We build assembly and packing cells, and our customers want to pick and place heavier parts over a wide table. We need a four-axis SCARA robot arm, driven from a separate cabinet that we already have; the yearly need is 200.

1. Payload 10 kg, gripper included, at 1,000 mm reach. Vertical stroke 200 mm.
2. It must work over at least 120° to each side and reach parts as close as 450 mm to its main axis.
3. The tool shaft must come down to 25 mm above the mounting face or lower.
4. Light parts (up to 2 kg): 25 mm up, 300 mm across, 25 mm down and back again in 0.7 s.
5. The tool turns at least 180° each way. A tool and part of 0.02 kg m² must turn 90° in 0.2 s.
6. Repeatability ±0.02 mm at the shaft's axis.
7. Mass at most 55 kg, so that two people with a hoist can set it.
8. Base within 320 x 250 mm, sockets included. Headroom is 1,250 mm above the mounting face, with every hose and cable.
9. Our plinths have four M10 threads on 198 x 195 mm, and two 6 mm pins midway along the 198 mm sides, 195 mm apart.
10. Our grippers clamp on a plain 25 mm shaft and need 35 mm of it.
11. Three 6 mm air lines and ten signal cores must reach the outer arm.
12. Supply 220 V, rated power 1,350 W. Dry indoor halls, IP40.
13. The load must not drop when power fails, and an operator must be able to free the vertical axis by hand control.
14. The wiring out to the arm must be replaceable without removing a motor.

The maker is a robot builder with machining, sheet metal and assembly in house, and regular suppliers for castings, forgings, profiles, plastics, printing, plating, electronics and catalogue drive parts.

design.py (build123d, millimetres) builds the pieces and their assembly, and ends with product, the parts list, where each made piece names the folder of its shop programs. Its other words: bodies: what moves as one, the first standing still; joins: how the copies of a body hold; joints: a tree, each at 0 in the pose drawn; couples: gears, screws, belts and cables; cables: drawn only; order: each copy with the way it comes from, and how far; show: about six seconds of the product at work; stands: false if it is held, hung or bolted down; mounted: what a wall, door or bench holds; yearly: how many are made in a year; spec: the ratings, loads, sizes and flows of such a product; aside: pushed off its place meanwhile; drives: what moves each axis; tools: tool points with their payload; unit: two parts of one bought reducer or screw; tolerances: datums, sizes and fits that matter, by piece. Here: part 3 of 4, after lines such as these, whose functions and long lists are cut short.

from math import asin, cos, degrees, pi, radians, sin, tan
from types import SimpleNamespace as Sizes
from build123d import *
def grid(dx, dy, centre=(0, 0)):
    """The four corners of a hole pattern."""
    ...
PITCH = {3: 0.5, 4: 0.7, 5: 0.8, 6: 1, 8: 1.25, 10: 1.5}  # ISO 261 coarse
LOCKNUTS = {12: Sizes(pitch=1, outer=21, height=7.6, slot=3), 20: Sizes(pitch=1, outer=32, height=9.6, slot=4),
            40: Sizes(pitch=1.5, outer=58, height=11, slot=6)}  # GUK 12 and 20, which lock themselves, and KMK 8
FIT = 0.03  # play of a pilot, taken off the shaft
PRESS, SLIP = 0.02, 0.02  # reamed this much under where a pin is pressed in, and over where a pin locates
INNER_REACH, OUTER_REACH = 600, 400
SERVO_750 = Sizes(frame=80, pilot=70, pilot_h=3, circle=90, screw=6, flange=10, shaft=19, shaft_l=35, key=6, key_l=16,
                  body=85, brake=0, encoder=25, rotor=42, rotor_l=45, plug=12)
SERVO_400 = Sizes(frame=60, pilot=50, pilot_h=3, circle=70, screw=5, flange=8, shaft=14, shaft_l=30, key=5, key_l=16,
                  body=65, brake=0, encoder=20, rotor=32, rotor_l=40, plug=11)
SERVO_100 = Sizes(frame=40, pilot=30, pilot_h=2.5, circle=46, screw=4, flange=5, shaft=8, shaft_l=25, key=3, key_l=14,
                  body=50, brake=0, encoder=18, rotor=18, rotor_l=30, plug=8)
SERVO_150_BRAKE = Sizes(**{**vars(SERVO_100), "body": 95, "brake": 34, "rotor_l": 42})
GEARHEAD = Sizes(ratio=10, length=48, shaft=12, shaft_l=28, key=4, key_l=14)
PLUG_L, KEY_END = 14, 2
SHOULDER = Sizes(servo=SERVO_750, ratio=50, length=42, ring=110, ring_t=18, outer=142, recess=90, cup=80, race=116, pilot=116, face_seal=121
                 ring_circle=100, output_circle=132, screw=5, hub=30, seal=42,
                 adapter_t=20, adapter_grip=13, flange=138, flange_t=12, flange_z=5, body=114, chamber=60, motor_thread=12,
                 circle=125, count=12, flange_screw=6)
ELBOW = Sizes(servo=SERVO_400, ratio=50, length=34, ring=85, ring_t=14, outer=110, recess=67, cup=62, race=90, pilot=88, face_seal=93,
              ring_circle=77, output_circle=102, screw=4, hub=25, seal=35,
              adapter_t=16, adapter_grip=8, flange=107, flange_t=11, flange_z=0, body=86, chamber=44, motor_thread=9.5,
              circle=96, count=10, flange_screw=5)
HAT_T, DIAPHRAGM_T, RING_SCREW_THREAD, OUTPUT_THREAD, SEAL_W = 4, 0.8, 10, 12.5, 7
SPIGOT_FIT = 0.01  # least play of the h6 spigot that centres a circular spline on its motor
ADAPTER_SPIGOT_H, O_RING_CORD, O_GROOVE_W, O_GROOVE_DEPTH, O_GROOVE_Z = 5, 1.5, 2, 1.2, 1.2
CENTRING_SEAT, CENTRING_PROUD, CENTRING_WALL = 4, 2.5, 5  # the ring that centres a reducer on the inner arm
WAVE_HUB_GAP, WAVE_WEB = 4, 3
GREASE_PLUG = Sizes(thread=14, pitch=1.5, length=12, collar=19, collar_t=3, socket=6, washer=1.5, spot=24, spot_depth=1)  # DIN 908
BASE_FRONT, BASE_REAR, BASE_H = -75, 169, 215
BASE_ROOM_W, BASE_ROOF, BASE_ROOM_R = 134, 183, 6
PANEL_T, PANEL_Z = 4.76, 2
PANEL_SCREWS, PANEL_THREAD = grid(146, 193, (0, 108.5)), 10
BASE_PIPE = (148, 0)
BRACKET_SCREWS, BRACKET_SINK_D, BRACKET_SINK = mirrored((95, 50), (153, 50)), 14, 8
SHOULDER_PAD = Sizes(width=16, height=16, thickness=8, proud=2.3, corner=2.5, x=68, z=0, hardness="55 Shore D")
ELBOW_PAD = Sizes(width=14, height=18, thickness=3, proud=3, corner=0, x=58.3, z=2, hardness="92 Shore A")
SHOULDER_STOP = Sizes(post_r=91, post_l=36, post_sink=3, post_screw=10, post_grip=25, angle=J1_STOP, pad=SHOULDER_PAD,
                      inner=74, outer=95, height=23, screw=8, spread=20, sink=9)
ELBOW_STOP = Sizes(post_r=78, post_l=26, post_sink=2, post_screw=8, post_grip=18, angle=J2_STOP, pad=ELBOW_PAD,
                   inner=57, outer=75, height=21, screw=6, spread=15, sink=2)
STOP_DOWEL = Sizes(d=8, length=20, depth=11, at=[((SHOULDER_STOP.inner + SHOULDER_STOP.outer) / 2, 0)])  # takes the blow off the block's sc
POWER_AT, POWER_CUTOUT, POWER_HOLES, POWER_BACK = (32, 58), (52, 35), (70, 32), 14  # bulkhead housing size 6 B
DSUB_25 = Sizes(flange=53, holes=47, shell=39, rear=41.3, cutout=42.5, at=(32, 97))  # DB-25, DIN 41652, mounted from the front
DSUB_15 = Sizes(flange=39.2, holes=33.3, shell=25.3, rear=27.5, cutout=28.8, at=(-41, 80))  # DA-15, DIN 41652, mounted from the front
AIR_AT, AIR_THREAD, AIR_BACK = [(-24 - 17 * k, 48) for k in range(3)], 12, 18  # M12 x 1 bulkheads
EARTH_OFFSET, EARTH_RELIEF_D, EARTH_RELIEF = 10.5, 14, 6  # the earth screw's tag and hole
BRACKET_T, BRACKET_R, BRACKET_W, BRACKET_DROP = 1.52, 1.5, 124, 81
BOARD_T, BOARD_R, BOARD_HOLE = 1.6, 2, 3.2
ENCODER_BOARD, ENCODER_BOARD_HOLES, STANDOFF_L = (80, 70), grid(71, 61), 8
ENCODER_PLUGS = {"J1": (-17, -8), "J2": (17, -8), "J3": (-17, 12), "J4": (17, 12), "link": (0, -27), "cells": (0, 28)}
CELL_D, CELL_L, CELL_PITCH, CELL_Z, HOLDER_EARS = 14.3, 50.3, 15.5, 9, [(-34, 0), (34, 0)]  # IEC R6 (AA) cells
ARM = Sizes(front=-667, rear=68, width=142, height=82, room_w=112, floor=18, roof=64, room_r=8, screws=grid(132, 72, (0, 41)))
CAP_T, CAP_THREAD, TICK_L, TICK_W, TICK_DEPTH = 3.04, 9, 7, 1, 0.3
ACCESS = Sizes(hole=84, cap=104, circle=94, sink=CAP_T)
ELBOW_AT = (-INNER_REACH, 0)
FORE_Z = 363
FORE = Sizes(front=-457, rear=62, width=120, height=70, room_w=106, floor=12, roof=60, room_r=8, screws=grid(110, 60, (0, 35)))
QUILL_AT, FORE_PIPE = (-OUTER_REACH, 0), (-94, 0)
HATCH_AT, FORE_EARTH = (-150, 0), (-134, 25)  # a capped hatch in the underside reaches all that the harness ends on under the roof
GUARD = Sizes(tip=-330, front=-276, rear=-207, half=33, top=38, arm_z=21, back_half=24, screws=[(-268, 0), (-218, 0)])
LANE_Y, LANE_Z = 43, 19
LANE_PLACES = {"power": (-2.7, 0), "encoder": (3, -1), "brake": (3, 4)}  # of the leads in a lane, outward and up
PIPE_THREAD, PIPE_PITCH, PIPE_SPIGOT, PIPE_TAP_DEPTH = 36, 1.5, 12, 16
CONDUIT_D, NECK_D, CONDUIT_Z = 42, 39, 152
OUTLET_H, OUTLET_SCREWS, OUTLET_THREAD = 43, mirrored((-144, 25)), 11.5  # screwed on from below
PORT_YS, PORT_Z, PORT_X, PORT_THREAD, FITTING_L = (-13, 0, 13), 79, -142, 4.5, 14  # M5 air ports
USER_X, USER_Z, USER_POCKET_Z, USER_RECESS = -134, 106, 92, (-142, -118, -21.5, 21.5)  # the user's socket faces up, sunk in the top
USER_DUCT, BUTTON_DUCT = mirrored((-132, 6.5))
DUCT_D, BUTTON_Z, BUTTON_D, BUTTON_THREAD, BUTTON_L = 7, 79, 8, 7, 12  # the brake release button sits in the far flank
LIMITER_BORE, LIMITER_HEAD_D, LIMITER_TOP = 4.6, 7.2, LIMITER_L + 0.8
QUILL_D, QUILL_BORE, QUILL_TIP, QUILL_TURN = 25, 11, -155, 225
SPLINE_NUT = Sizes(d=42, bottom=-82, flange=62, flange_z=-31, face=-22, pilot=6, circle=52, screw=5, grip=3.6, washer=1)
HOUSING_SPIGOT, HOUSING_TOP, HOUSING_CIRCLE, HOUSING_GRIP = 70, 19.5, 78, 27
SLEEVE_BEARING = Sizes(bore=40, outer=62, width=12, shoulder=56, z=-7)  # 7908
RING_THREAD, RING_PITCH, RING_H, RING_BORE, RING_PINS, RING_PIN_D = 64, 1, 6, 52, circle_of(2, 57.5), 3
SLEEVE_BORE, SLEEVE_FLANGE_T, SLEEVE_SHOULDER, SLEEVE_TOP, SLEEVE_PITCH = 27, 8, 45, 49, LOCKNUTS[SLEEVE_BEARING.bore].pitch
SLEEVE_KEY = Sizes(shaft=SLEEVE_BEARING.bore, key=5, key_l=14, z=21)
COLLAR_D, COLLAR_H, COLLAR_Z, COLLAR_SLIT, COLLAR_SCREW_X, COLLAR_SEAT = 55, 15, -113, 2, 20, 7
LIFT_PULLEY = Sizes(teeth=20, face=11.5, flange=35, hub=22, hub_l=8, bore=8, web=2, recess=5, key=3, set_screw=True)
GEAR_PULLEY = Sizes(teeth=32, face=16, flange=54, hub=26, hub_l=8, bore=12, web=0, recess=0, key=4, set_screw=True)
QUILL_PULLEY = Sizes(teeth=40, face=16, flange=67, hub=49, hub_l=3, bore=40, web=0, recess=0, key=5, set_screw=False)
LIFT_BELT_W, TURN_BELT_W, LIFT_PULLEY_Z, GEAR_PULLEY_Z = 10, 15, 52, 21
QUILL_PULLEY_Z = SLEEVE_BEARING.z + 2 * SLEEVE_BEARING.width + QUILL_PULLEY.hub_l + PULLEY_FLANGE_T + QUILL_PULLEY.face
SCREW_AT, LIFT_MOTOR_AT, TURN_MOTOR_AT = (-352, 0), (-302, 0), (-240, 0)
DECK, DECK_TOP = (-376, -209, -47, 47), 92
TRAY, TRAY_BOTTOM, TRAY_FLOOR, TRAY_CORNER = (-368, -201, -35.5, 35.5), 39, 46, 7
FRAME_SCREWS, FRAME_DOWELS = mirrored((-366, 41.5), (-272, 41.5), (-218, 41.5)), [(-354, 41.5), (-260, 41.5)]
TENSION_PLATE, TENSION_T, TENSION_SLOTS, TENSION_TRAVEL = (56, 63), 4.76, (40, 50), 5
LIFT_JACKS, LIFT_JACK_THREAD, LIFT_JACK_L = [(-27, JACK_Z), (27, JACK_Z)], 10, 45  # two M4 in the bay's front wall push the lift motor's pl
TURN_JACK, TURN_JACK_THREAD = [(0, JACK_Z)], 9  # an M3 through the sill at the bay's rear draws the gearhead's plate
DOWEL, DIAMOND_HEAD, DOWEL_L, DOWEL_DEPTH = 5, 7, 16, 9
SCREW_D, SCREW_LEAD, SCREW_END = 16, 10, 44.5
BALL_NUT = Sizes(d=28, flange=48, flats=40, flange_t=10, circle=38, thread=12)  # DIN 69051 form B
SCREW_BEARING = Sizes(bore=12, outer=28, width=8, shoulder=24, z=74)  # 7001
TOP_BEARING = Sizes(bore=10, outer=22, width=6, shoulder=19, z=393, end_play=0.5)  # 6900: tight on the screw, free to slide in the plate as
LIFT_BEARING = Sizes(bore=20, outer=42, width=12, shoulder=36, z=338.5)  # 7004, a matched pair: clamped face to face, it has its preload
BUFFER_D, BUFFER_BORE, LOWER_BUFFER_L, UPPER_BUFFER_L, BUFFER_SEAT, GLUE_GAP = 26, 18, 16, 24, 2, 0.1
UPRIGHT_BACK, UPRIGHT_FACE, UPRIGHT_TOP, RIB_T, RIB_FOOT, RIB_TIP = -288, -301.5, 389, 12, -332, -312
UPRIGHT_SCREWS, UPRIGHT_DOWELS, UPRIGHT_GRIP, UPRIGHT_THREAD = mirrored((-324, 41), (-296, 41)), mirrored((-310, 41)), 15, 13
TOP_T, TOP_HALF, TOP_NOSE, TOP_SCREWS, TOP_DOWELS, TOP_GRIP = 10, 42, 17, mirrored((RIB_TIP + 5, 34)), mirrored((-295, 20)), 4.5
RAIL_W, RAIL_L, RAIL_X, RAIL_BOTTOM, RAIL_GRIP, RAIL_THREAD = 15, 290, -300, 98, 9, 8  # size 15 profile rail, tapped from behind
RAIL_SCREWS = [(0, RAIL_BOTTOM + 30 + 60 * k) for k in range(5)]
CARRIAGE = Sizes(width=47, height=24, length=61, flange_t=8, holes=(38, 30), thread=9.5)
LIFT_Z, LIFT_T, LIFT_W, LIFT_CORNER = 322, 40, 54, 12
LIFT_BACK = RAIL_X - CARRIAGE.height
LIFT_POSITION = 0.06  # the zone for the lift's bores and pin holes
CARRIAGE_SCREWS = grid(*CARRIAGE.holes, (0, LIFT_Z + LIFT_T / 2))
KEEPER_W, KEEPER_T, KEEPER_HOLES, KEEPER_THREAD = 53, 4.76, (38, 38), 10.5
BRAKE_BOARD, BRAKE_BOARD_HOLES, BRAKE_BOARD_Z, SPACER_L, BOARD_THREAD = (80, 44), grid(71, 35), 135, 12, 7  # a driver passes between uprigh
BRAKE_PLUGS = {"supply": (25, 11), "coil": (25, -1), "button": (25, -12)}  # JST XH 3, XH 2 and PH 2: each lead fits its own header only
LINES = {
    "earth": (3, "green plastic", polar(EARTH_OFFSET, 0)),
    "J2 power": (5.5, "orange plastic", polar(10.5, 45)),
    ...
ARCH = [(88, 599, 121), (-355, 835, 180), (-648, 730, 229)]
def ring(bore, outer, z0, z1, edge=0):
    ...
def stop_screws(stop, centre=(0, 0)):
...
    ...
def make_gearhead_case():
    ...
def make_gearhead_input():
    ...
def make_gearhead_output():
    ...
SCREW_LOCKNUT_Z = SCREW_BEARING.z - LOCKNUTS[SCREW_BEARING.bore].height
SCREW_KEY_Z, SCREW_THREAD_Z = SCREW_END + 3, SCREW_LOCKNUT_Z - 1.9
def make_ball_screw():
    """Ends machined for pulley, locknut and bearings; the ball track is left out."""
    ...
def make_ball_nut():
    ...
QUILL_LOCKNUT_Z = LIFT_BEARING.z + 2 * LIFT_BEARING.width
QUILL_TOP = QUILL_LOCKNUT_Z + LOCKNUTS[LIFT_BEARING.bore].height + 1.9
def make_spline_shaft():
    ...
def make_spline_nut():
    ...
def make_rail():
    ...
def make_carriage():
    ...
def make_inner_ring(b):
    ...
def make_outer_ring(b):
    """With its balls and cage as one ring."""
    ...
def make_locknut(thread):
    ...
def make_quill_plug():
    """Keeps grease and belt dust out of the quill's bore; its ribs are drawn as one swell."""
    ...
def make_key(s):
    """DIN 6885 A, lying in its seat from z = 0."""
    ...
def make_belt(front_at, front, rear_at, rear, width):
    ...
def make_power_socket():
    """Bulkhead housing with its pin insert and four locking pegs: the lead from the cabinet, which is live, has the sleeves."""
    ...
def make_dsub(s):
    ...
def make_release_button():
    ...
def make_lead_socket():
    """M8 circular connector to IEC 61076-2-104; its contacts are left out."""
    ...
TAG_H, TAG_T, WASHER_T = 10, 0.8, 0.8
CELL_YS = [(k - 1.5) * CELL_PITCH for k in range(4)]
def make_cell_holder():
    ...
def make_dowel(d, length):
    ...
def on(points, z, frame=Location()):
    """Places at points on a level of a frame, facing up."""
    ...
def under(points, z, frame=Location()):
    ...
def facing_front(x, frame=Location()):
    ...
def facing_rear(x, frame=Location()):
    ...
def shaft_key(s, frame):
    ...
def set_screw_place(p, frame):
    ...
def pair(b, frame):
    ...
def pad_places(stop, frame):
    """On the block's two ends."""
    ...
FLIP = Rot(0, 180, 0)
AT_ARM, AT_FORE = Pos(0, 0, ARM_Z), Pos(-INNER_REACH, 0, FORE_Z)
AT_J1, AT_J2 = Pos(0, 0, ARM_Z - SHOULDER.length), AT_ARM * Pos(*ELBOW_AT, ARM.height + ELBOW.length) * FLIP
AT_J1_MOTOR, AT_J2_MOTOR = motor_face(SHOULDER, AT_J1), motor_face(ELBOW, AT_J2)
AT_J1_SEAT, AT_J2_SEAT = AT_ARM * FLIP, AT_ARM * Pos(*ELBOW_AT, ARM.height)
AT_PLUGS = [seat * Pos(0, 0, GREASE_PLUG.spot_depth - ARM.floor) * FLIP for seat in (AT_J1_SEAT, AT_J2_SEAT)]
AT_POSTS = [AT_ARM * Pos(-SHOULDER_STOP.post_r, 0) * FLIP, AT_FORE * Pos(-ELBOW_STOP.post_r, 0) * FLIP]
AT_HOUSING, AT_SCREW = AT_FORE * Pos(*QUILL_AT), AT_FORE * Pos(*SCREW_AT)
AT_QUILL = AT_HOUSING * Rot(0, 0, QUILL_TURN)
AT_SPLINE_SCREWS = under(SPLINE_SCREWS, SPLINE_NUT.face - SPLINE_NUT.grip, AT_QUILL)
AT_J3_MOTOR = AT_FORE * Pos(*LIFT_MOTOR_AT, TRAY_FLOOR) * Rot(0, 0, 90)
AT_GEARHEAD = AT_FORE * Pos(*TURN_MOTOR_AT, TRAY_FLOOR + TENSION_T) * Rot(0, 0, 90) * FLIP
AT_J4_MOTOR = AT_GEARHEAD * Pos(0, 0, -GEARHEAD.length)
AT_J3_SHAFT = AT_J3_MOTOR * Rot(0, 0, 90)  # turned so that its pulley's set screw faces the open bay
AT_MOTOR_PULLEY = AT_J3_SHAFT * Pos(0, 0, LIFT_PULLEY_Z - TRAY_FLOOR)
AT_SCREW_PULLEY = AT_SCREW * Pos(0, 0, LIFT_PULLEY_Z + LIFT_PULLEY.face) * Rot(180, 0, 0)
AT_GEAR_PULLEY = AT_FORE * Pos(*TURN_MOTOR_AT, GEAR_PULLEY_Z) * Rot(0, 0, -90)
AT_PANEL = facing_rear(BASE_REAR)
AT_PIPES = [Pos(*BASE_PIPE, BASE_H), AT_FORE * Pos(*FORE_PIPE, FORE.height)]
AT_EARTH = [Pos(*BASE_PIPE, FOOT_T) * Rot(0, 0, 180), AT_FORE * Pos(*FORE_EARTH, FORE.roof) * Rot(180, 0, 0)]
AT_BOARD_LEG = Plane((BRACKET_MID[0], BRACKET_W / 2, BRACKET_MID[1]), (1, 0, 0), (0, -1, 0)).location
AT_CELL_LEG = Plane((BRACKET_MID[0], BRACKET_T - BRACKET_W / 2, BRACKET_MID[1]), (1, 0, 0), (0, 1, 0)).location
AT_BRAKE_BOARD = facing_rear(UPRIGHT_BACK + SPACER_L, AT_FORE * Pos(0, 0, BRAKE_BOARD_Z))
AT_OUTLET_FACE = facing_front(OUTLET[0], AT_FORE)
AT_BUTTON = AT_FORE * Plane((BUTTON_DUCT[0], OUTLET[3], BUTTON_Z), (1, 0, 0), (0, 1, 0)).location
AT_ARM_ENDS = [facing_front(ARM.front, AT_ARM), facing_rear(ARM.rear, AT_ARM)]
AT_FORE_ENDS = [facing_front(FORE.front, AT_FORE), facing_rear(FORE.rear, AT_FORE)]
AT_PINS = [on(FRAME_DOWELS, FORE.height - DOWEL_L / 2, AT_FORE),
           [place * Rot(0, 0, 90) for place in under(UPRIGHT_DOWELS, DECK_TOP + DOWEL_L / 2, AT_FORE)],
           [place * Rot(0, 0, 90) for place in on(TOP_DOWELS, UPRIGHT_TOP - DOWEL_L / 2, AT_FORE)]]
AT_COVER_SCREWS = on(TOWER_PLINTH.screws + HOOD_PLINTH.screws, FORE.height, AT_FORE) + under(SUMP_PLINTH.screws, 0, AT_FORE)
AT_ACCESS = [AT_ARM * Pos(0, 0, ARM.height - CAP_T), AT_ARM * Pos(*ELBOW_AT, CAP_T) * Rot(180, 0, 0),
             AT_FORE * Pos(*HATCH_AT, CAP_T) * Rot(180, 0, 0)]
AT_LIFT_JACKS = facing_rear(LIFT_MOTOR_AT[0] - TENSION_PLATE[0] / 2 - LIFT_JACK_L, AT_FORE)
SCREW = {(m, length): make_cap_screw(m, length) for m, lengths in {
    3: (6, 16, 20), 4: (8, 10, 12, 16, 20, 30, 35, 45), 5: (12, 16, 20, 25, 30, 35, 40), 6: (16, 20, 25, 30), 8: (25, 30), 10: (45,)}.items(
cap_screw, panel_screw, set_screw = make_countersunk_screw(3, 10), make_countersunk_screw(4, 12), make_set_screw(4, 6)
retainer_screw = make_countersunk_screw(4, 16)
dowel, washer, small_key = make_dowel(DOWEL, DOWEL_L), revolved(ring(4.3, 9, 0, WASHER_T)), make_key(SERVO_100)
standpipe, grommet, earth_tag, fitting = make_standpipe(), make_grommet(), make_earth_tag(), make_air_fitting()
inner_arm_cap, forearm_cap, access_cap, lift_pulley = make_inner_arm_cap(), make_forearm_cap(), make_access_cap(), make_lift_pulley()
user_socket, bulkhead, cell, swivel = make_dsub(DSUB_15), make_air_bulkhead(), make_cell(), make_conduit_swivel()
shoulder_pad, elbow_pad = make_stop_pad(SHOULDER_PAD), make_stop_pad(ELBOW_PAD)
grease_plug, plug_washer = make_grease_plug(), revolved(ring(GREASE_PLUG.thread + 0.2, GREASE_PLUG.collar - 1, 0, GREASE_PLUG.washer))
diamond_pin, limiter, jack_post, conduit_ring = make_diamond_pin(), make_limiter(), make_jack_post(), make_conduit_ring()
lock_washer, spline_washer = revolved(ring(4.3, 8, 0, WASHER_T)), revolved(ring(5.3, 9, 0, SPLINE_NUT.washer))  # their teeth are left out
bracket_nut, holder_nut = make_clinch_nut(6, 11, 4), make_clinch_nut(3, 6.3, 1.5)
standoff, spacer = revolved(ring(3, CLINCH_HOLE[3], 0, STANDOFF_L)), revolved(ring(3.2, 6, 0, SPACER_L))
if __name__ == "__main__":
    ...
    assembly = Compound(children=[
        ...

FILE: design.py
        AT_PANEL * make_connector_panel(),  # Connector panel-1
        *[p * panel_screw for face in (facing_front(BASE_FRONT), AT_PANEL) for p in on(PANEL_SCREWS, PANEL_T, face)],  # Panel screw
        AT_PANEL * Pos(*POWER_AT, PANEL_T) * make_power_socket(),  # Power socket-1
        *[p * SCREW[4, 8] for p in on(grid(*POWER_HOLES, POWER_AT), PANEL_T + 4, AT_PANEL)],  # Power socket screw
        AT_PANEL * Pos(*DSUB_25.at, PANEL_T) * make_dsub(DSUB_25),  # Encoder socket-1
        AT_PANEL * Pos(*DSUB_15.at, PANEL_T) * user_socket,  # User inlet socket-1
        *[p * jack_post for p in on(DSUB_SCREWS, PANEL_T + 1, AT_PANEL)],  # Socket screw
        *[p * bulkhead for p in on(AIR_AT, PANEL_T, AT_PANEL)],  # Air bulkhead
        Location() * make_harness_bracket(),  # Harness bracket-1
        *[p * bracket_nut for p in under(BRACKET_SCREWS, BASE_ROOF - BRACKET_T)],  # Bracket nut
        *[p * SCREW[6, 30] for p in on(BRACKET_SCREWS, BASE_H - BRACKET_SINK)],  # Bracket screw
        *[p * standoff for p in on(ENCODER_BOARD_HOLES, 0, AT_BOARD_LEG)],  # Board standoff
        AT_BOARD_LEG * Pos(0, 0, STANDOFF_L) * make_encoder_board(),  # Encoder board-1
        *[p * SCREW[3, 6] for p in on(ENCODER_BOARD_HOLES, STANDOFF_L + BOARD_T, AT_BOARD_LEG)],  # Encoder board screw
        AT_CELL_LEG * make_cell_holder(),  # Cell holder-1
        *[p * holder_nut for p in under(HOLDER_EARS, -BRACKET_T, AT_CELL_LEG)],  # Holder nut
        *[p * SCREW[3, 6] for p in on(HOLDER_EARS, 2, AT_CELL_LEG)],  # Holder screw
        *[facing_rear(-CELL_L / 2, AT_CELL_LEG * Pos(0, y, CELL_Z)) * cell for y in CELL_YS],  # Encoder backup cell
        *[p * earth_tag for p in AT_EARTH],  # Earth tag
        *[p * Pos(0, 0, TAG_T) * lock_washer for p in AT_EARTH],  # Earth washer
        *[p * Pos(0, 0, TAG_T + WASHER_T) * SCREW[4, 10] for p in AT_EARTH],  # Earth screw
        *[p * standpipe for p in AT_PIPES],  # Standpipe
        AT_PIPES[0] * Rot(0, 0, 180) * grommet,  # Harness grommet-1
        AT_PIPES[1] * grommet,  # Harness grommet-2
        *[p * swivel for p in AT_PIPES],  # Conduit swivel
        *[p * conduit_ring for p in AT_PIPES],  # Conduit ring
        Pos(0, 0, BASE_H) * make_shoulder_stop_block(),  # Shoulder stop block-1
        *[p * SCREW[8, 25] for p in on(stop_screws(SHOULDER_STOP), BASE_H + SHOULDER_STOP.height - SHOULDER_STOP.sink)],  # Shoulder block screw
        Pos(*STOP_DOWEL.at[0], BASE_H - STOP_DOWEL.length / 2) * make_dowel(STOP_DOWEL.d, STOP_DOWEL.length),  # Shoulder block dowel-1
        *[p * shoulder_pad for p in pad_places(SHOULDER_STOP, Pos(0, 0, BASE_H))],  # Shoulder stop pad

        AT_J1_MOTOR * make_servo_stator(SERVO_750),  # J1 motor stator-1
        AT_J1_MOTOR * make_servo_rotor(SERVO_750),  # J1 motor rotor-1
        AT_J1_MOTOR * make_servo_encoder(SERVO_750),  # J1 encoder-1
        shaft_key(SERVO_750, AT_J1_MOTOR) * make_key(SERVO_750),  # J1 key-1
        *[p * SCREW[6, 20] for p in under(motor_screws(SERVO_750), -SERVO_750.flange, AT_J1_MOTOR)],  # J1 motor screw
        AT_J1_MOTOR * make_shoulder_motor_adapter(),  # Shoulder motor adapter-1
        AT_J1_MOTOR * Pos(0, 0, seal_z(SHOULDER)) * make_lip_seal(SHOULDER),  # J1 lip seal-1
        AT_J1_MOTOR * Pos(0, 0, SHOULDER.adapter_t + O_GROOVE_Z + O_GROOVE_W / 2) * make_o_ring(o_ring_bore(SHOULDER)),  # J1 O-ring-1
        *[p * SCREW[6, 25] for p in on(flange_screws(SHOULDER), SHOULDER_SEAT + SHOULDER.flange_t)],  # J1 adapter screw
        AT_J1 * make_wave_generator(SHOULDER),  # J1 wave generator-1
        AT_J1 * Pos(0, 0, shaft_end(SHOULDER) + WAVE_WEB) * SCREW[6, 16],  # J1 shaft screw, thread lock-1
        AT_J1 * make_circular_spline(SHOULDER),  # J1 circular spline-1
        AT_J1 * make_crossed_roller_ring(SHOULDER),  # J1 crossed roller bearing-1
        AT_J1 * make_output_seal(SHOULDER),  # J1 output seal-1

        AT_J1 * make_flexspline(SHOULDER),  # J1 flexspline-1
        AT_J1 * make_reducer_output(SHOULDER),  # J1 reducer output-1
        AT_J1_SEAT * Pos(0, 0, O_GROOVE_DEPTH / 2) * make_o_ring(face_ring_bore(SHOULDER)),  # J1 output O-ring-1
        *[p * SCREW[5, 40] for p in under(ring_screws(SHOULDER), -SHOULDER.adapter_grip, AT_J1)],  # J1 reducer screw

        AT_ARM * make_inner_arm_beam(),  # Inner arm beam-1
        *[p * inner_arm_cap for p in AT_ARM_ENDS],  # Inner arm cap
        *[p * cap_screw for end in AT_ARM_ENDS for p in on(ARM.screws, CAP_T, end)],  # Inner arm cap screw
        *[p * access_cap for p in AT_ACCESS],  # Access cap
        *[p * cap_screw for cap in AT_ACCESS for p in on(access_screws(ACCESS), CAP_T, cap)],  # Access cap screw
        AT_J1_SEAT * make_shoulder_centring_ring(),  # Shoulder centring ring-1
        *[p * SCREW[5, 35] for p in under(output_screws(SHOULDER), SHOULDER.ring_t, AT_J1)],  # J1 output screw
        AT_J2_SEAT * make_elbow_centring_ring(),  # Elbow centring ring-1
        *[p * SCREW[4, 30] for p in under(output_screws(ELBOW), ELBOW.ring_t, AT_J2)],  # J2 output screw
        *[p * plug_washer for p in AT_PLUGS],  # Grease plug washer
        *[p * Pos(0, 0, GREASE_PLUG.washer) * grease_plug for p in AT_PLUGS],  # Grease plug
        AT_POSTS[0] * make_shoulder_stop_post(),  # Shoulder stop post-1
        AT_POSTS[1] * make_elbow_stop_post(),  # Elbow stop post-1
        AT_POSTS[0] * Pos(0, 0, SHOULDER_STOP.post_grip) * SCREW[10, 45],  # Shoulder post screw-1
        AT_POSTS[1] * Pos(0, 0, ELBOW_STOP.post_grip) * SCREW[8, 30],  # Elbow post screw-1
        AT_J2_SEAT * make_elbow_stop_block(),  # Elbow stop block-1
        *[p * SCREW[6, 30] for p in on(stop_screws(ELBOW_STOP), ELBOW_STOP.height - ELBOW_STOP.sink, AT_J2_SEAT)],  # Elbow block screw
        *[p * elbow_pad for p in pad_places(ELBOW_STOP, AT_J2_SEAT)],  # Elbow stop pad

        AT_J2_MOTOR * make_servo_stator(SERVO_400),  # J2 motor stator-1
        AT_J2_MOTOR * make_servo_rotor(SERVO_400),  # J2 motor rotor-1
        AT_J2_MOTOR * make_servo_encoder(SERVO_400),  # J2 encoder-1
        shaft_key(SERVO_400, AT_J2_MOTOR) * make_key(SERVO_400),  # J2 key-1
        *[p * SCREW[5, 16] for p in under(motor_screws(SERVO_400), -SERVO_400.flange, AT_J2_MOTOR)],  # J2 motor screw
        AT_J2_MOTOR * make_elbow_motor_adapter(),  # Elbow motor adapter-1
        AT_J2_MOTOR * Pos(0, 0, seal_z(ELBOW)) * make_lip_seal(ELBOW),  # J2 lip seal-1
        AT_J2_MOTOR * Pos(0, 0, ELBOW.adapter_t + O_GROOVE_Z + O_GROOVE_W / 2) * make_o_ring(o_ring_bore(ELBOW)),  # J2 O-ring-1
        *[p * SCREW[5, 20] for p in under(flange_screws(ELBOW), 0, AT_J2_MOTOR)],  # J2 adapter screw
        AT_J2 * make_wave_generator(ELBOW),  # J2 wave generator-1
        AT_J2 * Pos(0, 0, shaft_end(ELBOW) + WAVE_WEB) * SCREW[5, 16],  # J2 shaft screw, thread lock-1
        AT_J2 * make_circular_spline(ELBOW),  # J2 circular spline-1
        AT_J2 * make_crossed_roller_ring(ELBOW),  # J2 crossed roller bearing-1
        AT_J2 * make_output_seal(ELBOW),  # J2 output seal-1
        AT_J2 * make_flexspline(ELBOW),  # J2 flexspline-1
        AT_J2 * make_reducer_output(ELBOW),  # J2 reducer output-1
        AT_J2_SEAT * Pos(0, 0, O_GROOVE_DEPTH / 2) * make_o_ring(face_ring_bore(ELBOW)),  # J2 output O-ring-1
        *[p * SCREW[4, 30] for p in under(ring_screws(ELBOW), -ELBOW.adapter_grip, AT_J2)],  # J2 reducer screw

        AT_FORE * make_forearm_beam(),  # Forearm beam-1
        *[p * forearm_cap for p in AT_FORE_ENDS],  # Forearm cap
        *[p * cap_screw for end in AT_FORE_ENDS for p in on(FORE.screws, CAP_T, end)],  # Forearm cap screw
        AT_FORE * make_tower_cover(),  # Tower cover-1
        AT_FORE * Pos(0, 0, FORE.height) * make_elbow_cover(),  # Elbow cover-1
        AT_FORE * Rot(180, 0, 0) * make_lower_cover(),  # Lower cover-1
        *[p * limiter for p in AT_COVER_SCREWS],  # Cover limiter
        *[p * Pos(0, 0, LIMITER_TOP) * SCREW[4, 12] for p in AT_COVER_SCREWS],  # Cover screw
        AT_FORE * make_outlet_block(),  # Outlet block-1
        *[p * SCREW[4, 20] for p in under(OUTLET_SCREWS, FORE.roof, AT_FORE)],  # Outlet screw
        *[p * fitting for p in on([(y, PORT_Z) for y in PORT_YS], 0, AT_OUTLET_FACE)],  # Air outlet fitting
        *[p * fitting for p in under([(PORT_X, y) for y in PORT_YS], FORE.height, AT_FORE)],  # Air tube fitting
        AT_FORE * Pos(USER_X, 0, USER_Z) * Rot(0, 0, 90) * user_socket,  # User outlet socket-1
        *[p * jack_post for p in on(USER_SCREWS, USER_Z + 1, AT_FORE)],  # Outlet socket screw
        AT_BUTTON * make_release_button(),  # Brake release button-1
        AT_FORE * Pos(*USER_DUCT, FORE.height) * FLIP * make_lead_socket(),  # User lead socket-1
        AT_FORE * make_belt_guard(),  # Belt guard-1
        *[p * lock_washer for p in on(GUARD.screws, FORE.floor + BRACKET_T, AT_FORE)],  # Guard lock washer
        *[p * SCREW[4, 10] for p in on(GUARD.screws, FORE.floor + BRACKET_T + WASHER_T, AT_FORE)],  # Guard screw

        AT_HOUSING * make_quill_housing(),  # Quill housing-1
        *[p * SCREW[4, 35] for p in under(HOUSING_SCREWS, -HOUSING_GRIP, AT_HOUSING)],  # Housing screw
        *[p * make_outer_ring(SLEEVE_BEARING) for p in pair(SLEEVE_BEARING, AT_HOUSING)],  # Sleeve bearing outer ring
        *[p * make_inner_ring(SLEEVE_BEARING) for p in pair(SLEEVE_BEARING, AT_HOUSING)],  # Sleeve bearing inner ring
        AT_HOUSING * Pos(0, 0, RING_Z) * make_bearing_ring_nut(),  # Bearing ring nut-1
        AT_QUILL * make_spline_sleeve(),  # Spline sleeve-1
        AT_QUILL * Pos(0, 0, SLEEVE_KEY.z) * make_key(SLEEVE_KEY),  # Sleeve key-1
        AT_QUILL * Pos(0, 0, QUILL_PULLEY_Z) * Rot(180, 0, 0) * make_quill_pulley(),  # Quill pulley-1
        AT_QUILL * Pos(0, 0, QUILL_PULLEY_Z) * make_locknut(SLEEVE_BEARING.bore),  # Sleeve locknut-1
        AT_QUILL * make_spline_nut(),  # Spline nut-1
        *[p * spline_washer for p in AT_SPLINE_SCREWS],  # Spline nut lock washer
        *[p * Pos(0, 0, SPLINE_NUT.washer) * SCREW[5, 12] for p in AT_SPLINE_SCREWS],  # Spline nut screw
        AT_QUILL * make_spline_shaft(),  # Spline shaft-1
        AT_QUILL * Pos(0, 0, QUILL_LOCKNUT_Z) * make_locknut(LIFT_BEARING.bore),  # Quill locknut-1
        AT_QUILL * Pos(0, 0, QUILL_TOP) * make_quill_plug(),  # Quill plug-1
        AT_QUILL * Pos(0, 0, COLLAR_Z) * make_stop_collar(),  # Stop collar-1
        AT_QUILL * Pos(COLLAR_SCREW_X, -COLLAR_SEAT, COLLAR_Z + COLLAR_H / 2) * Rot(90, 0, 0) * SCREW[5, 20],  # Collar screw, thread lock-1

        AT_FORE * make_drive_frame(),  # Drive frame-1
        *[p * SCREW[5, 30] for p in on(FRAME_SCREWS, DECK_TOP, AT_FORE)],  # Frame screw
        *[p * dowel for p, _ in AT_PINS],  # Round pin
        *[p * diamond_pin for _, p in AT_PINS],  # Diamond pin
        AT_FORE * Pos(*LIFT_MOTOR_AT, TRAY_FLOOR + TENSION_T) * FLIP * make_lift_tension_plate(),  # Lift tension plate-1
        AT_FORE * Pos(*TURN_MOTOR_AT, TRAY_FLOOR) * make_turn_tension_plate(),  # Turn tension plate-1
        *[p * washer for p in on(TENSION_SCREWS, TRAY_FLOOR + TENSION_T, AT_FORE)],  # Tension washer
        *[p * SCREW[4, 12] for p in on(TENSION_SCREWS, TRAY_FLOOR + TENSION_T + WASHER_T, AT_FORE)],  # Tension screw
        *[p * SCREW[4, LIFT_JACK_L] for p in under(LIFT_JACKS, 0, AT_LIFT_JACKS)],  # Lift jack screw, thread lock
        *[p * SCREW[3, 16] for p in on(TURN_JACK, 0, facing_rear(TRAY[1], AT_FORE))],  # Turn jack screw, thread lock
        AT_J3_MOTOR * make_servo_stator(SERVO_150_BRAKE),  # J3 motor stator-1
        AT_J3_SHAFT * make_servo_rotor(SERVO_150_BRAKE),  # J3 motor rotor-1
        AT_J3_MOTOR * make_servo_brake(SERVO_150_BRAKE),  # J3 brake-1
        AT_J3_MOTOR * make_servo_encoder(SERVO_150_BRAKE),  # J3 encoder-1
        shaft_key(SERVO_100, AT_J3_SHAFT) * small_key,  # J3 key-1
        *[p * SCREW[4, 10] for p in under(motor_screws(SERVO_100), -SERVO_100.flange, AT_J3_MOTOR)],  # J3 motor screw
        *[p * lift_pulley for p in (AT_MOTOR_PULLEY, AT_SCREW_PULLEY)],  # Lift pulley
        *[set_screw_place(LIFT_PULLEY, p) * set_screw for p in (AT_MOTOR_PULLEY, AT_SCREW_PULLEY)],  # Pulley set screw
        AT_FORE * Pos(0, 0, LIFT_PULLEY_Z + LIFT_PULLEY.face / 2) * make_belt(SCREW_AT, LIFT_PULLEY, LIFT_MOTOR_AT, LIFT_PULLEY, LIFT_BELT_W),  # Lift belt-1
        AT_SCREW * make_ball_screw(),  # Ball screw-1
        AT_SCREW * Pos(0, 0, SCREW_KEY_Z) * small_key,  # Ball screw key-1
        *[p * make_outer_ring(SCREW_BEARING) for p in pair(SCREW_BEARING, AT_SCREW)],  # Screw bearing outer ring
        *[p * make_inner_ring(SCREW_BEARING) for p in pair(SCREW_BEARING, AT_SCREW)],  # Screw bearing inner ring
        AT_SCREW * Pos(0, 0, SCREW_LOCKNUT_Z) * make_locknut(SCREW_BEARING.bore),  # Screw locknut-1
        AT_SCREW * make_screw_bearing_retainer(),  # Screw bearing retainer-1
        *[p * retainer_screw for p in on(RETAINER_SCREWS, RETAINER_TOP, AT_SCREW)],  # Retainer screw
        AT_SCREW * Pos(0, 0, LOWER_BUFFER_Z) * revolved(ring(BUFFER_BORE, BUFFER_D - GLUE_GAP, 0, LOWER_BUFFER_L)),  # Lower lift buffer-1
        AT_SCREW * Pos(0, 0, UPPER_BUFFER_Z) * revolved(ring(BUFFER_BORE, BUFFER_D - GLUE_GAP, 0, UPPER_BUFFER_L)),  # Upper lift buffer-1
        AT_SCREW * Pos(0, 0, TOP_BEARING.z) * make_outer_ring(TOP_BEARING),  # Top bearing outer ring-1
        AT_SCREW * Pos(0, 0, TOP_BEARING.z) * make_inner_ring(TOP_BEARING),  # Top bearing inner ring-1
        AT_FORE * make_upright(),  # Upright-1
        *[p * SCREW[5, 25] for p in under(UPRIGHT_SCREWS, DECK_TOP - UPRIGHT_GRIP, AT_FORE)],  # Upright screw
        AT_FORE * make_top_plate(),  # Top plate-1
        *[p * SCREW[5, 16] for p in on(TOP_SCREWS, UPRIGHT_TOP + TOP_GRIP, AT_FORE)],  # Top plate screw, high tensile
        AT_FORE * make_rail(),  # Lift rail-1
        *[p * SCREW[5, 16] for p in on(RAIL_SCREWS, RAIL_GRIP, facing_rear(RAIL_X, AT_FORE))],  # Rail screw
        AT_FORE * make_carriage(),  # Lift carriage-1
        *[p * SCREW[4, 16] for p in on(CARRIAGE_SCREWS, CARRIAGE.flange_t, facing_rear(LIFT_BACK, AT_FORE))],  # Carriage screw
        AT_FORE * make_lift_plate(),  # Lift plate-1
        AT_SCREW * Pos(0, 0, LIFT_Z) * make_ball_nut(),  # Ball nut-1
        *[p * SCREW[5, 20] for p in under(BALL_NUT_SCREWS, LIFT_Z - BALL_NUT.flange_t, AT_SCREW)],  # Ball nut screw
        *[p * make_outer_ring(LIFT_BEARING) for p in pair(LIFT_BEARING, AT_HOUSING)],  # Quill bearing outer ring
        *[p * make_inner_ring(LIFT_BEARING) for p in pair(LIFT_BEARING, AT_HOUSING)],  # Quill bearing inner ring
        AT_HOUSING * Pos(0, 0, QUILL_LOCKNUT_Z) * make_quill_bearing_retainer(),  # Quill bearing retainer-1
        *[p * SCREW[4, 12] for p in on(grid(*KEEPER_HOLES), QUILL_LOCKNUT_Z + KEEPER_T, AT_HOUSING)],  # Quill retainer screw
        AT_BRAKE_BOARD * make_brake_board(),  # Brake board-1
        *[p * spacer for p in on(BRAKE_BOARD_HOLES, -SPACER_L, AT_BRAKE_BOARD)],  # Board spacer
        *[p * SCREW[3, 20] for p in on(BRAKE_BOARD_HOLES, BOARD_T, AT_BRAKE_BOARD)],  # Brake board screw

        AT_J4_MOTOR * make_servo_stator(SERVO_100),  # J4 motor stator-1
        AT_J4_MOTOR * make_servo_rotor(SERVO_100),  # J4 motor rotor-1
        AT_J4_MOTOR * make_servo_encoder(SERVO_100),  # J4 encoder-1
        shaft_key(SERVO_100, AT_J4_MOTOR) * small_key,  # J4 key-1
        *[p * SCREW[4, 12] for p in under(motor_screws(SERVO_100), -SERVO_100.flange, AT_J4_MOTOR)],  # J4 motor screw
        AT_GEARHEAD * make_gearhead_case(),  # Gearhead case-1
        AT_GEARHEAD * make_gearhead_input(),  # Gearhead input-1
        AT_GEARHEAD * make_gearhead_output(),  # Gearhead output-1
        *[p * SCREW[4, 12] for p in on(motor_screws(SERVO_100), TENSION_T, AT_GEARHEAD)],  # Gearhead screw
        shaft_key(GEARHEAD, AT_GEARHEAD) * make_key(GEARHEAD),  # Gearhead key-1
        AT_GEAR_PULLEY * make_gearhead_pulley(),  # Gearhead pulley-1
        set_screw_place(GEAR_PULLEY, AT_GEAR_PULLEY) * set_screw,  # Pulley set screw-3
        AT_FORE * Pos(0, 0, (QUILL_PULLEY_Z + GEAR_PULLEY_Z) / 2) * make_belt(QUILL_AT, QUILL_PULLEY, TURN_MOTOR_AT, GEAR_PULLEY, TURN_BELT_W),  # Turn belt-1
    ])


# ================================================================ Harness
def spot(frame, x=0, y=0, z=0):
    return (frame * Pos(x, y, z)).position


def fore(x, y, z):
    return spot(AT_FORE, x, y, z)


def bent(body, d, *corners):
    """Points and directions of a line that runs straight between corners and rounds each with a radius of four diameters or what fits."""
    corners = [Vector(c) for c in corners]
    legs = [b - a for a, b in zip(corners, corners[1:])]
    needs = [0, *[4 * d * tan(radians(a.get_angle(b)) / 2) for a, b in zip(legs, legs[1:])], 0]
    fits = [min(1, (leg.length - 1) / max(a + b, 1e-6)) for leg, a, b in zip(legs, needs, needs[1:])]
    points = [(corners[0], legs[0])]
    for k in range(1, len(legs)):
        back, come, go = needs[k] * min(fits[k - 1], fits[k]), legs[k - 1].normalized(), legs[k].normalized()
        middle = corners[k] + (go - come).normalized() * back * tan(radians(come.get_angle(go)) / 4)
        points += [(corners[k] - come * back, come), (middle, come + go), (corners[k] + go * back, go)]
    points.append((corners[-1], legs[-1]))
    return [[body, [round(v, 2) for v in p], [round(v, 4) for v in way.normalized()]] for p, way in points]


def arch(dx=0, dy=0, ends=("base", "forearm")):
    """The way from standpipe to standpipe, for a line at (dx, dy) in the forearm's grommet."""
    start, end = [spot(pipe, 0, 0, CONDUIT_Z) for pipe in AT_PIPES]
    stations = [(ends[0], start.X, start.Z, 90), *[("inner arm", *s) for s in ARCH], (ends[1], end.X, end.Z, 270)]
    return [[body, [x - dx * sin(radians(a)), dy, z + dx * cos(radians(a))], [cos(radians(a)), 0, sin(radians(a))]] for body, x, z, a in stations]


def cable(d, finish, body, *corners):
    return {"d": d, "finish": finish, "through": bent(body, d, *corners)}


def through_conduit(name, in_base, leaves_at, enters_at, in_forearm):
    """A line from its plug in the base, up the first standpipe from the height leaves_at, and down the second to enters_at and on to its plug."""
    d, finish, (dx, dy) = LINES[name]
    rise = [(BASE_PIPE[0] - dx, dy, z) for z in (leaves_at, BASE_H + 30)]
    fall = [fore(FORE_PIPE[0] + dx, dy, z) for z in (FORE.height + 30, enters_at)]
    return {"d": d, "finish": finish, "through": bent("base", d, *in_base, *rise) + arch(dx, dy) + bent("forearm", d, *fall, *in_forearm)}


def plug_mouth(s, frame, name, lead=0):
    """Where a cable leaves a servo's plug, or a point so far along the motor from there."""
    y, z = plug_places(s)[name]
    return spot(frame, s.frame / 2 + s.plug / 2 + 1, y, z + lead)


def plug_back(s, frame, name, lead=0):
    y, z = plug_places(s)[name]
    return spot(frame, s.frame / 2 + s.plug + 1 + lead, y, z - PLUG_L / 2)


def from_panel(y, z, back, loop_x, y_up, z_up):
    """From the back of a panel socket forward into its service loop."""
    return [(BASE_REAR + PANEL_T - back, y, z), (loop_x, y, z), (loop_x, y_up, z_up)]


def from_board(name, lead):
    """Straight out of a plug on the encoder board."""
    return [spot(AT_BOARD_LEG, *ENCODER_PLUGS[name], STANDOFF_L + BOARD_T + z) for z in (0, lead)]


def brake_plug(name, lead=0):
    return spot(AT_BRAKE_BOARD, *BRAKE_PLUGS[name], BOARD_T + lead)


def in_lane(name, x, side=1):
    """A point on a lead's straight way between the belt guard and the forearm's wall."""
    dy, dz = LANE_PLACES[name]
    return fore(x, side * (LANE_Y + dy), LANE_Z + dz)


def to_lift_motor(name, turns_at, y, z, straight_from):
    """Out of the +y lane, under the guard's arm, and down through the window into the lower cover."""
    mouth = plug_mouth(SERVO_150_BRAKE, AT_J3_MOTOR, name)
    x = mouth.X + INNER_REACH
    return [in_lane(name, turns_at), fore(x, y, z), fore(x, mouth.Y, straight_from), mouth]


def to_turn_motor(name, joins_at, z):
    """Along the -y lane, and up through the cable way."""
    mouth = plug_mouth(SERVO_100, AT_J4_MOTOR, name)
    x = mouth.X + INNER_REACH
    return [in_lane(name, joins_at, -1), in_lane(name, x, -1), fore(x, -WAY_Y, z), fore(x, -WAY_Y, WAY_TOP), fore(x, mouth.Y, 122), mouth]


def to_elbow_motor(name, z):
    mouth = plug_mouth(SERVO_400, AT_J2_MOTOR, name)
    return [fore(mouth.X + INNER_REACH, mouth.Y, z), mouth]


def to_brake_board(name, x, z):
    """Up through the +y cable way, from the height z."""
    plug = brake_plug(name)
    return [fore(x, WAY_Y, z), fore(x, WAY_Y, WAY_TOP), fore(x, plug.Y, plug.Z - FORE_Z), plug]


def to_air_port(k, z):
    return [fore(PORT_X, PORT_YS[k], z), fore(PORT_X, PORT_YS[k], FORE.height - FITTING_L + 8)]


def to_earth_tag(z):
    return [fore(FORE_EARTH[0] + EARTH_OFFSET, FORE_EARTH[1], level) for level in (z, FORE.roof - TAG_H)]


def to_release_button(high=52, low=39):
    return [*to_brake_board("button", WAY_X + 5, high)[::-1], fore(-189, WAY_Y, high), fore(-131, 36, low), fore(*BUTTON_DUCT, low),
            fore(*BUTTON_DUCT, BUTTON_Z), spot(AT_BUTTON, 0, 0, -BUTTON_L)]


WAY_X, WAY_Y, WAY_TOP, TAG_X = TURN_MOTOR_AT[0], 42, DECK_TOP + 6, BASE_PIPE[0] - EARTH_OFFSET


# ================================================================ Product
WHITE, WHITE_PLASTIC, BLACK = "#f1f1ee paint", "#f1f1ee plastic", "#1c1c1c paint"
UP, DOWN, FRONT, REAR, NEAR, FAR = [0, 0, 1], [0, 0, -1], [-1, 0, 0], [1, 0, 0], [0, -1, 0], [0, 1, 0]
COVERS = [("Tower cover", UP, 340), ("Elbow cover", UP, 70), ("Lower cover", DOWN, 80)]


def made(name, material, finish, **more):
    return {name: {"folder": name.lower().replace(" ", "_"), "material": material, "finish": finish, **more}}


def bought(name, what, **more):
    return {name: {"bought": what, **more}}


def unit(what, parts):
    """The parts of one bought unit, each with its finish, grams and threads."""
    return {name: {"bought": what, "material": "steel", "finish": finish, "grams": grams, **({"threads": threads[0]} if threads else {})}
            for name, (finish, grams, *threads) in parts.items()}


def thread(d, z0, z1, at=(0, 0), pitch=None, male=False):
    return {"male": male, "d": d, "pitch": pitch or PITCH[d], "from": [*at, z0], "to": [*at, z1]}


def threads(points, m, z0, z1):
    return [thread(m, z0, z1, at) for at in points]


def servo_unit(axis, s, what, grams):
    end_thread = [[thread(s.screw, s.shaft_l, s.shaft_l - 16)]] if s.frame > SERVO_100.frame else []
    return unit(what, {f"{axis} motor stator": ("#303236 paint", grams[0]), f"{axis} motor rotor": ("steel", grams[1], *end_thread),
                       f"{axis} encoder": ("black plastic", grams[2]), **({f"{axis} brake": ("steel", grams[3])} if s.brake else {})})


def reducer_unit(axis, j, size, moment, grams):
    return unit(f"strain wave reducer size {size}, {j.ratio}:1, hat type, with crossed roller bearing for {moment} N m of tilt (SHG-{size}-{j.ratio}-2SO)", {
        f"{axis} circular spline": ("blackened steel", grams[0]),
        f"{axis} crossed roller bearing": ("blackened steel", grams[1], threads(ring_screws(j), j.screw, j.ring_t, j.ring_t + RING_SCREW_THREAD)),
        f"{axis} reducer output": ("blackened steel", grams[2]),
        f"{axis} flexspline": ("blackened steel", grams[3]), f"{axis} wave generator": ("steel", grams[4]), f"{axis} output seal": ("black rubber", 5)})


def bearing_unit(name, what, grams):
    return unit(what, {f"{name} outer ring": ("steel", round(grams * 0.62)), f"{name} inner ring": ("steel", round(grams * 0.38))})


def locknut(name, d, kind, grams):
    n = LOCKNUTS[d]
    return bought(name, f"locknut M{d} x {n.pitch}, {kind}", material="steel", finish="blackened steel", grams=grams,
                  threads=[thread(d, 0, n.height, pitch=n.pitch)])


def fit(at, d, band, position=None):
    return {"at": list(at), "d": d, "size": band, **({"position": position} if position else {})}


def drawing(*features, datums=()):
    return {"general": "ISO 2768-mK", **({"datums": [list(point) for point in datums]} if datums else {}), "features": list(features)}


def pin_fits(points, z, sizes=(DOWEL + SLIP, DIAMOND_HEAD + SLIP)):
    return [fit((*point, z), d, "H7", LIFT_POSITION) for point, d in zip(points, sizes)]


def adapter_drawing(j):
    body_z = j.flange_z / 2 if j.flange_z else j.adapter_t - 2
    return drawing(fit((0, 0, 2), j.servo.pilot, "H7", 0.04), fit((0, 0, seal_z(j) + 3), j.seal, "H8"), fit((0, 0, body_z), j.body - FIT, "js7"),
                   fit((0, 0, j.adapter_t + 0.6), j.recess - SPIGOT_FIT, "h6"),
                   fit((0, 0, j.adapter_t + O_GROOVE_Z + O_GROOVE_W / 2), j.recess - 2 * O_GROOVE_DEPTH, "h9"),
                   datums=[(j.ring_circle / 2, 0, j.adapter_t), ((j.recess - SPIGOT_FIT) / 2, 0, j.adapter_t + 0.6)])

def pulley_drawing(p):
    z = p.recess + 5
    return drawing(fit((0, 0, z), p.bore, "H7"), datums=[(0, p.bore / 2 + 2, p.recess), (0, p.bore / 2, z)])


def key(name, s):
    return bought(name, f"parallel key DIN 6885 A {s.key} x {s.key} x {s.key_l}", material="steel", finish="steel")


# Socket cap screws by use: size and count. The retainers' screws take 1 N m only; they, the shaft, collar, post, jack and set screws,
# the bearing ring nut and the standpipes go in with medium thread lock. The high tensile screws are of class 12.9
CAP_SCREWS = {
    "Power socket screw": ("M4x8", 4), "Bracket screw": ("M6x30", 4), "Encoder board screw": ("M3x6", 4),
    "Holder screw": ("M3x6", 2), "Earth screw": ("M4x10", 2), "Shoulder block screw": ("M8x25", 2), "J1 motor screw": ("M6x20", 4),
    "J1 adapter screw": ("M6x25", 12), "J1 shaft screw, thread lock": ("M6x16", 1), "J1 reducer screw": ("M5x40", 16), "J1 output screw": ("M5x35", 12),
    "J2 output screw": ("M4x30", 12), "Shoulder post screw": ("M10x45", 1), "Elbow post screw": ("M8x30", 1),
    "Elbow block screw": ("M6x30", 2), "J2 motor screw": ("M5x16", 4), "J2 adapter screw": ("M5x20", 10), "J2 shaft screw, thread lock": ("M5x16", 1),
    "J2 reducer screw": ("M4x30", 16), "Cover screw": ("M4x12", 12), "Guard screw": ("M4x10", 2),
    "Outlet screw": ("M4x20", 2), "Housing screw": ("M4x35", 6), "Spline nut screw": ("M5x12", 4),
    "Collar screw, thread lock": ("M5x20", 1), "Frame screw": ("M5x30", 6), "Tension screw": ("M4x12", 8), "J3 motor screw": ("M4x10", 4),
    "Upright screw": ("M5x25", 4), "Top plate screw, high tensile": ("M5x16", 2), "Rail screw": ("M5x16", 5),
    "Carriage screw": ("M4x16", 4), "Ball nut screw": ("M5x20", 4), "Quill retainer screw": ("M4x12", 4), "Brake board screw": ("M3x20", 4),
    "J4 motor screw": ("M4x12", 4), "Gearhead screw": ("M4x12", 4), "Lift jack screw, thread lock": ("M4x45", 2), "Turn jack screw, thread lock": ("M3x16", 1),
}


def some(name, first, last=None):
    return [f"{name}-{k}" for k in range(first, (last or first) + 1)]


def every(*names):
    """All copies of screws, and the first copy of other pieces."""
    return [copy for name in names for copy in some(name, 1, CAP_SCREWS.get(name, (0, 1))[1])]


def put(copies, way=None, travel=60):
    return {"put": every(copies) if isinstance(copies, str) else copies, **({"from": way, "travel": travel} if way else {})}


def group(name, *steps):
    return {"group": name, "steps": list(steps)}


def bearing(name, k):
    return some(f"{name} outer ring", k) + some(f"{name} inner ring", k)


def pins(k):
    return some("Round pin", k) + some("Diamond pin", k)


def four(name, k):
    return some(name, 4 * k + 1, 4 * k + 4)


def servo(axis):
    return every(f"{axis} motor stator", f"{axis} motor rotor", f"{axis} encoder")


def adapter_group(axis, adapter, out):
    return group(f"{axis} adapter", put(adapter), put(f"{axis} lip seal", [-v for v in out], 20), put(f"{axis} O-ring", out, 20))


def reducer_steps(axis, centring_ring, way):
    """A reducer goes on the inner arm while its output screws are in the open."""
    parts = ("circular spline", "crossed roller bearing", "output seal", "flexspline", "reducer output", "wave generator")
    return [put(centring_ring, way, 20),
            group(f"{axis} reducer", put(every(*[f"{axis} {part}" for part in parts])), put(f"{axis} output O-ring", [-v for v in way], 20)),
            put([f"@{axis} reducer"], way), put(f"{axis} output screw", way)]


def motor_steps(axis, k, out, key_way, travel):
    """With the reducer screwed to its adapter, the motor slides into the wave generator; its shaft screw goes in through the grease plug's hole."""
    back = [-v for v in out]
    return [put(f"{axis} reducer screw", back, travel), group(f"{axis} motor", put(servo(axis)), put(f"{axis} key", key_way, 20)),
            put([f"@{axis} motor"], back, travel + 20), put(f"{axis} motor screw", back, travel), put(f"{axis} shaft screw, thread lock", out, 130),
            put(some("Grease plug washer", k), out, 80), put(some("Grease plug", k), out, 90)]


def hinge(name, on_body, moves, frame, span=None):
    return {"name": name, "type": "hinge", "on": on_body, "moves": moves, "at": list(frame.position), "axis": UP, **({"range": [-span, span]} if span else {})}


product = {
    "name": "Four-axis SCARA robot arm, 10 kg, 1000 mm reach",
    "yearly": 200,
    "pieces": {
        **made("Base body", "aluminium 6063-T6", WHITE, threads=[thread(PIPE_THREAD, BASE_H, BASE_H - PIPE_TAP_DEPTH, BASE_PIPE, PIPE_PITCH)]),
        **made("Sole cap", "aluminium 5052-H32", WHITE),
        **made("Front panel", "aluminium 5052-H32", WHITE),
        **made("Connector panel", "aluminium 5052-H32", WHITE),
        **made("Harness bracket", "steel DC01", "zinc steel"),
        **made("Encoder board", "FR4", "green plastic"),
        **made("Standpipe", "aluminium 6061-T6", BLACK, threads=[thread(PIPE_THREAD, -PIPE_SPIGOT, -PIPE_RELIEF.width, pitch=PIPE_PITCH, male=True)]),
        **made("Shoulder stop block", "steel C45", "zinc steel"),
        **made("Shoulder motor adapter", "aluminium 6061-T6", "aluminium"),
        **made("Inner arm beam", "aluminium 6063-T6", WHITE, threads=[
            thread(GREASE_PLUG.thread, CENTRING_SEAT, ARM.floor - GREASE_PLUG.spot_depth, pitch=GREASE_PLUG.pitch),
            thread(GREASE_PLUG.thread, ARM.height - CENTRING_SEAT, ARM.roof + GREASE_PLUG.spot_depth, ELBOW_AT, GREASE_PLUG.pitch)]),
        **made("Inner arm cap", "aluminium 5052-H32", WHITE),
        **made("Access cap", "aluminium 5052-H32", WHITE),
        **made("Shoulder centring ring", "aluminium 6061-T6", "aluminium"),
        **made("Elbow centring ring", "aluminium 6061-T6", "aluminium"),
        **made("Shoulder stop post", "brass C360", "brass"),
        **made("Elbow stop post", "brass C360", "brass"),
        **made("Elbow stop block", "steel C45", "blackened steel"),
        **made("Elbow motor adapter", "aluminium 6061-T6", "aluminium"),
        **made("Forearm beam", "aluminium 6063-T6", WHITE, threads=[thread(PIPE_THREAD, FORE.height, FORE.roof, FORE_PIPE, PIPE_PITCH)]),
        **made("Forearm cap", "aluminium 5052-H32", WHITE),
        **made("Tower cover", "PC-ABS V0", WHITE_PLASTIC),
        **made("Elbow cover", "PC-ABS V0", WHITE_PLASTIC),
        **made("Lower cover", "PC-ABS V0", WHITE_PLASTIC),
        **made("Outlet block", "aluminium 6061-T6", BLACK),
        **made("Quill housing", "aluminium 6061-T6", "aluminium", threads=[thread(RING_THREAD, RING_MOUTH, RING_RELIEF.z0, pitch=RING_PITCH)]),
        **made("Bearing ring nut", "steel C45", "blackened steel", threads=[thread(RING_THREAD, 0, RING_H - 1.2, pitch=RING_PITCH, male=True)]),
        **made("Spline sleeve", "steel C45", "blackened steel", threads=[thread(SLEEVE_BEARING.bore, SLEEVE_RELIEF.z1, SLEEVE_TOP, pitch=SLEEVE_PITCH, male=True)]),
        **made("Quill pulley", "aluminium 6061-T6", "aluminium"),
        **made("Gearhead pulley", "aluminium 6061-T6", "aluminium"),
        **made("Lift pulley", "aluminium 6061-T6", "aluminium"),
        **made("Stop collar", "stainless steel 303", "stainless steel"),
        **made("Drive frame", "aluminium 6061-T6", "aluminium"),
        **made("Lift tension plate", "mild steel S235", "zinc steel"),
        **made("Turn tension plate", "mild steel S235", "zinc steel"),
        **made("Screw bearing retainer", "aluminium 6061-T6", "aluminium"),
        **made("Upright", "aluminium 6061-T6", "aluminium"),
        **made("Top plate", "aluminium 6061-T6", "aluminium"),
        **made("Lift plate", "aluminium 6061-T6", "aluminium"),
        **made("Quill bearing retainer", "mild steel S235", "zinc steel"),
        **made("Brake board", "FR4", "green plastic"),
        **made("Conduit swivel", "acetal (POM)", "#1c1c1c plastic"),
        **made("Belt guard", "steel DC01", "zinc steel"),
        **servo_unit("J1", SERVO_750, "AC servo motor 750 W 220 V, 80 frame, 2.39 N m, 6000 rpm, 23-bit absolute encoder", (1750, 650, 100)),
        **servo_unit("J2", SERVO_400, "AC servo motor 400 W 220 V, 60 frame, 1.27 N m, 6000 rpm, 23-bit absolute encoder", (880, 300, 70)),
        **servo_unit("J3", SERVO_150_BRAKE, "AC servo motor 150 W 220 V, 40 frame, 0.48 N m, 6000 rpm, 23-bit absolute encoder, 24 V brake 0.48 N m", (410, 125, 40, 180)),
        **servo_unit("J4", SERVO_100, "AC servo motor 100 W 220 V, 40 frame, 0.32 N m, 6000 rpm, 23-bit absolute encoder", (300, 85, 40)),
        **reducer_unit("J1", SHOULDER, 32, 580, (540, 700, 790, 280, 520)),
        **reducer_unit("J2", ELBOW, 25, 258, (240, 300, 370, 165, 260)),
        **unit(f"planetary gearbox {GEARHEAD.ratio}:1, 40 frame, 3 arcmin, 12 N m", {
            "Gearhead case": ("aluminium", 260, threads(motor_screws(SERVO_100), 4, 0, -10) + threads(motor_screws(SERVO_100), 4, -GEARHEAD.length, 10 - GEARHEAD.length)),
            "Gearhead input": ("steel", 45), "Gearhead output": ("steel", 85)}),
        **unit(f"ground ball screw {SCREW_D} mm, lead {SCREW_LEAD} mm, C5, with flanged nut and machined ends", {
            "Ball screw": ("steel", 480, [thread(SCREW_BEARING.bore, SCREW_THREAD_Z, SCREW_BEARING.z, pitch=1, male=True)]), "Ball nut": ("steel", 220)}),
        **unit(f"ball spline {QUILL_D} mm, hollow shaft with machined ends and flanged nut", {
            "Spline shaft": ("stainless steel", 1500, [thread(LIFT_BEARING.bore, QUILL_LOCKNUT_Z, QUILL_TOP, pitch=1, male=True)]),
            "Spline nut": ("stainless steel", 480)}),
        **unit(f"profile rail size {RAIL_W} with flanged carriage (HGW15, grade H), {RAIL_L} long", {
            "Lift rail": ("steel", 420, [{**thread(5, 0, 0), "from": [RAIL_X, y, z], "to": [RAIL_X - RAIL_THREAD, y, z]} for y, z in RAIL_SCREWS]),
            "Lift carriage": ("steel", 170)}),
        **bearing_unit("Sleeve bearing", "angular contact ball bearing 7908, 40 x 62 x 12, sealed and greased, of a matched pair with light preload", 110),
        **bearing_unit("Quill bearing", "angular contact ball bearing 7004, 20 x 42 x 12, of a matched pair with light preload", 68),
        **bearing_unit("Screw bearing", "angular contact ball bearing 7001, 12 x 28 x 8, of a matched pair with light preload", 21),
        **bought("Top bearing outer ring", "BEARING 6900"),
        **bought("Top bearing inner ring", "BEARING 6900"),
        **locknut("Sleeve locknut", SLEEVE_BEARING.bore, "KMK, with locking insert", 115),
        **locknut("Quill locknut", LIFT_BEARING.bore, "GUK, slotted, self-locking by its nylon ring", 28),
        **locknut("Screw locknut", SCREW_BEARING.bore, "GUK, slotted, self-locking by its nylon ring", 11),
        **key("J1 key", SERVO_750), **key("J2 key", SERVO_400), **key("J3 key", SERVO_100), **key("J4 key", SERVO_100),
        **key("Ball screw key", SERVO_100), **key("Gearhead key", GEARHEAD), **key("Sleeve key", SLEEVE_KEY),
        **{f"{axis} lip seal": {"bought": f"shaft seal {j.hub} x {j.seal} x {SEAL_W}, NBR", "material": "rubber NBR", "finish": "black rubber"}
           for axis, j in (("J1", SHOULDER), ("J2", ELBOW))},
        **bought("J1 output O-ring", f"ORING {face_ring_bore(SHOULDER)}x{O_RING_CORD}", material="rubber NBR"),
        **bought("J2 output O-ring", f"ORING {face_ring_bore(ELBOW)}x{O_RING_CORD}", material="rubber NBR"),
        **bought("Grease plug", f"screw plug DIN 908 M{GREASE_PLUG.thread} x {GREASE_PLUG.pitch}, hexagon socket", material="steel", finish="zinc steel",
                 threads=[thread(GREASE_PLUG.thread, 0, -GREASE_PLUG.length, pitch=GREASE_PLUG.pitch, male=True)]),
        **bought("Grease plug washer", "sealing washer DIN 7603 A 14 x 18", material="aluminium", finish="aluminium"),
        **{f"{joint} stop pad": {"bought": f"polyurethane buffer pad {pad.width} x {pad.height} x {pad.thickness}, {pad.hardness}", "material": "TPU", "finish": colour}
           for joint, pad, colour in (("Shoulder", SHOULDER_PAD, "#c8c8c8 plastic"), ("Elbow", ELBOW_PAD, "black plastic"))},
        **bought("Shoulder block dowel", f"ISO2338 {STOP_DOWEL.d}x{STOP_DOWEL.length}"),
        **bought("J1 O-ring", f"ORING {o_ring_bore(SHOULDER)}x{O_RING_CORD}", material="rubber NBR"),
        **bought("J2 O-ring", f"ORING {o_ring_bore(ELBOW)}x{O_RING_CORD}", material="rubber NBR"),
        **bought("Lift belt", f"toothed belt HTD 200-5M, {LIFT_BELT_W} wide", material="rubber CR", finish="black rubber", grams=8),
        **bought("Turn belt", f"toothed belt HTD 500-5M, {TURN_BELT_W} wide", material="rubber CR", finish="black rubber", grams=30),
        **{f"{end} lift buffer": {"bought": f"polyurethane buffer ring {BUFFER_D} x {BUFFER_BORE} x {length}", "material": "TPU", "finish": "#d9a520 plastic"}
           for end, length in (("Lower", LOWER_BUFFER_L), ("Upper", UPPER_BUFFER_L))},
        **bought("Power socket", "heavy-duty bulkhead connector, male insert of 24 pins and earth, 250 V 10 A", material="aluminium", finish=BLACK, grams=170),
        **bought("Encoder socket", "D-sub socket DB-25", material="steel", finish="zinc steel", grams=14),
        **bought("User inlet socket", "D-sub socket DA-15", material="steel", finish="zinc steel", grams=9),
        **bought("User outlet socket", "D-sub socket DA-15", material="steel", finish="black plastic", grams=9),
